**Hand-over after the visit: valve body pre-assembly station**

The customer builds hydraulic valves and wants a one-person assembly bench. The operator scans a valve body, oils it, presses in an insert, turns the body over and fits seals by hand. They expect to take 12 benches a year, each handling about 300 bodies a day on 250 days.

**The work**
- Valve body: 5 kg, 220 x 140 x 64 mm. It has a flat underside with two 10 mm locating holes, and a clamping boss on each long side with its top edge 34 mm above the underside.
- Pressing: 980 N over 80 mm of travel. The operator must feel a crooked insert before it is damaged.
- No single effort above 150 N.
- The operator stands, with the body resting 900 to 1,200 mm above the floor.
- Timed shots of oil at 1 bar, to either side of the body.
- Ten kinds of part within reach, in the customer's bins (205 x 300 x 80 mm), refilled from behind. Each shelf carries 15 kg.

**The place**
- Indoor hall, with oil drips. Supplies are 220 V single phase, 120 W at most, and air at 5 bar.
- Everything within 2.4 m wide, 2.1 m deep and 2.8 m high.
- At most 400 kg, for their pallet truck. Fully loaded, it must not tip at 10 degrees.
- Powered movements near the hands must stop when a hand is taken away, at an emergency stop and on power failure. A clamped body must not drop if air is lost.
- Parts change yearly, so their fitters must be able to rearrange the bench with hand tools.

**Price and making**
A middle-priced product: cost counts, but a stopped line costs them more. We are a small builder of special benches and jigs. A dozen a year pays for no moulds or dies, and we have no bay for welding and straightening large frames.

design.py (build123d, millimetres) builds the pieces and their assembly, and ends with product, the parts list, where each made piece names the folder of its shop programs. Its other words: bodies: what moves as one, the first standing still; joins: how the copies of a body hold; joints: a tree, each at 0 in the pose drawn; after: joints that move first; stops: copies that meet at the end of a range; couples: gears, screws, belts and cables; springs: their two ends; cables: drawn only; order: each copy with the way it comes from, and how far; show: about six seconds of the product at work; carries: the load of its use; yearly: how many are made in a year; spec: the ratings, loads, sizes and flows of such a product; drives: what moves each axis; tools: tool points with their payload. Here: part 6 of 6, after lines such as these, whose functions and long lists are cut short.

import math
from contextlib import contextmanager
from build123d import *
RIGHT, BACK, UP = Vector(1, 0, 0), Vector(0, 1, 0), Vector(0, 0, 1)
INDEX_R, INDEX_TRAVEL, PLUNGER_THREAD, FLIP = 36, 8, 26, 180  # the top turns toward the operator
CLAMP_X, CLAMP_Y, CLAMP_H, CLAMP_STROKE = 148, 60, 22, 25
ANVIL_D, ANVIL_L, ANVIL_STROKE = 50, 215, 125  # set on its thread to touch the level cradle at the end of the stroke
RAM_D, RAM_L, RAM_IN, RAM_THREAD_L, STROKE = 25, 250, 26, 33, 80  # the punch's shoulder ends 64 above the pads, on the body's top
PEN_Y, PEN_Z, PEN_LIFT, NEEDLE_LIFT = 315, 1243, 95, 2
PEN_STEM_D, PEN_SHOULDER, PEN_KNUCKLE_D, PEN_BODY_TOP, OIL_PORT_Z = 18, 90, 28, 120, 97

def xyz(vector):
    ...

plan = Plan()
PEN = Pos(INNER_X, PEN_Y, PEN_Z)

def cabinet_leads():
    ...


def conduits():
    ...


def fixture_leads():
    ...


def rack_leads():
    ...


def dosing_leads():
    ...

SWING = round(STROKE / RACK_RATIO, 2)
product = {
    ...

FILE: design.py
    # Mains, 220 V 6 A: plug, isolator on the right side post, gland, supply terminals, breaker, power supply.
    #   Its earth goes to the terminal row, and from there to studs on the cabinet, both covers, both backplates, the frame and the top plate.
    # 24 V 5 A from the power supply to the terminal row, 3.7 A in use:
    #   PLC 0.5 A; touch panel 0.7 A, with its supply and Ethernet leads in the first conduit; the eight buttons in the second
    #   the Ethernet switch links PLC, touch panel and pick controller, which reads and lights the two buses of pick sensors; the scanner base is on the PLC's RS-232 port
    #   emergency stop: two channels to the safety relay, which feeds the dump valve and the two-hand relay
    #   only that relay feeds the coils of the jaws' and the anvil's 5/3 valves and of the rod lock's release, so the PLC can choose a move but not start one
    #   when a hand lets go, at a stop, or without power, the 5/3 valves shut in their centre and the rod lock bites: jaws and anvil halt, and stay so when air or power returns
    #   PLC outputs, 0.5 A each: six coils for left jaw, right jaw and anvil, rod lock, dosing air, dispenser enable, stack light 0.25 A and task lamp 0.5 A through the junction box
    #   PLC inputs: four clamp and two anvil reed switches, the cradle, press and gauge proximity switches, the other buttons, both relays' monitor contacts
    #   the jaws open and the anvil rises only while the cradle's switch says level; if the cradle leaves level with a jaw open, the stack light gives the alarm
    #   the finger switch on the pen fires the dispenser's timed shot
    # Air, 5 bar: coupling, shut-off valve and filter-regulator on the right rear leg, gland, service unit, valve terminal; the bench regulator feeds the terminal's zone for the clamps
    #   4 mm to the clamps through the trunnions; a check valve in each closing port, piloted from the opening port, keeps the jaw shut if a tube is cut
    #   6 mm to the anvil, its rod lock and the dispenser, 4 mm from the dispenser to the pen; buttons on the check valves and the anvil's elbows let trapped air out
    #   6 mm from the service unit to the tank's regulator, which pushes oil up the dip tube to the pen at 1 bar.
    "cables": [*cabinet_leads(), *conduits(), *fixture_leads(), *rack_leads(), *dosing_leads()],
    "order": plan.order,
    "show": [
        {"move": {"left jaw": CLAMP_STROKE, "right jaw": CLAMP_STROKE, "pen": PEN_LIFT}, "seconds": 0.6},
        {"move": {"needle": NEEDLE_LIFT}, "seconds": 0.2},
        {"move": {"needle": 0, "pen": 0}, "seconds": 0.4},
        {"move": {"lever": SWING}, "seconds": 1},
        {"move": {"lever": 0}, "seconds": 0.7},
        {"move": {"anvil": ANVIL_STROKE, "index pin": INDEX_TRAVEL}, "seconds": 0.7},
        {"move": {"cradle": FLIP}, "seconds": 1.1},
        {"move": {"cradle": 0}, "seconds": 1},
        {"move": {"anvil": 0, "index pin": 0, "left jaw": 0, "right jaw": 0}, "seconds": 0.7},
    ],
    "spec": {
        "grams": 350000,
        "volts": 220, "watts": 120,
        "work": [{"drive": "lever", "by": "arm", "out": "ram", "travel": STROKE, "newtons": 980}],
        "flows": [{"of": "oil", "bar": 1, "in": xyz(PEN.position + Vector(PEN_KNUCKLE_D / 4, 0, OIL_PORT_Z)), "out": xyz(PEN.position + UP * 2),
                   "open": {"needle": NEEDLE_LIFT}, "shut": {"needle": 0}, "bore": 0.5}],
    },
}
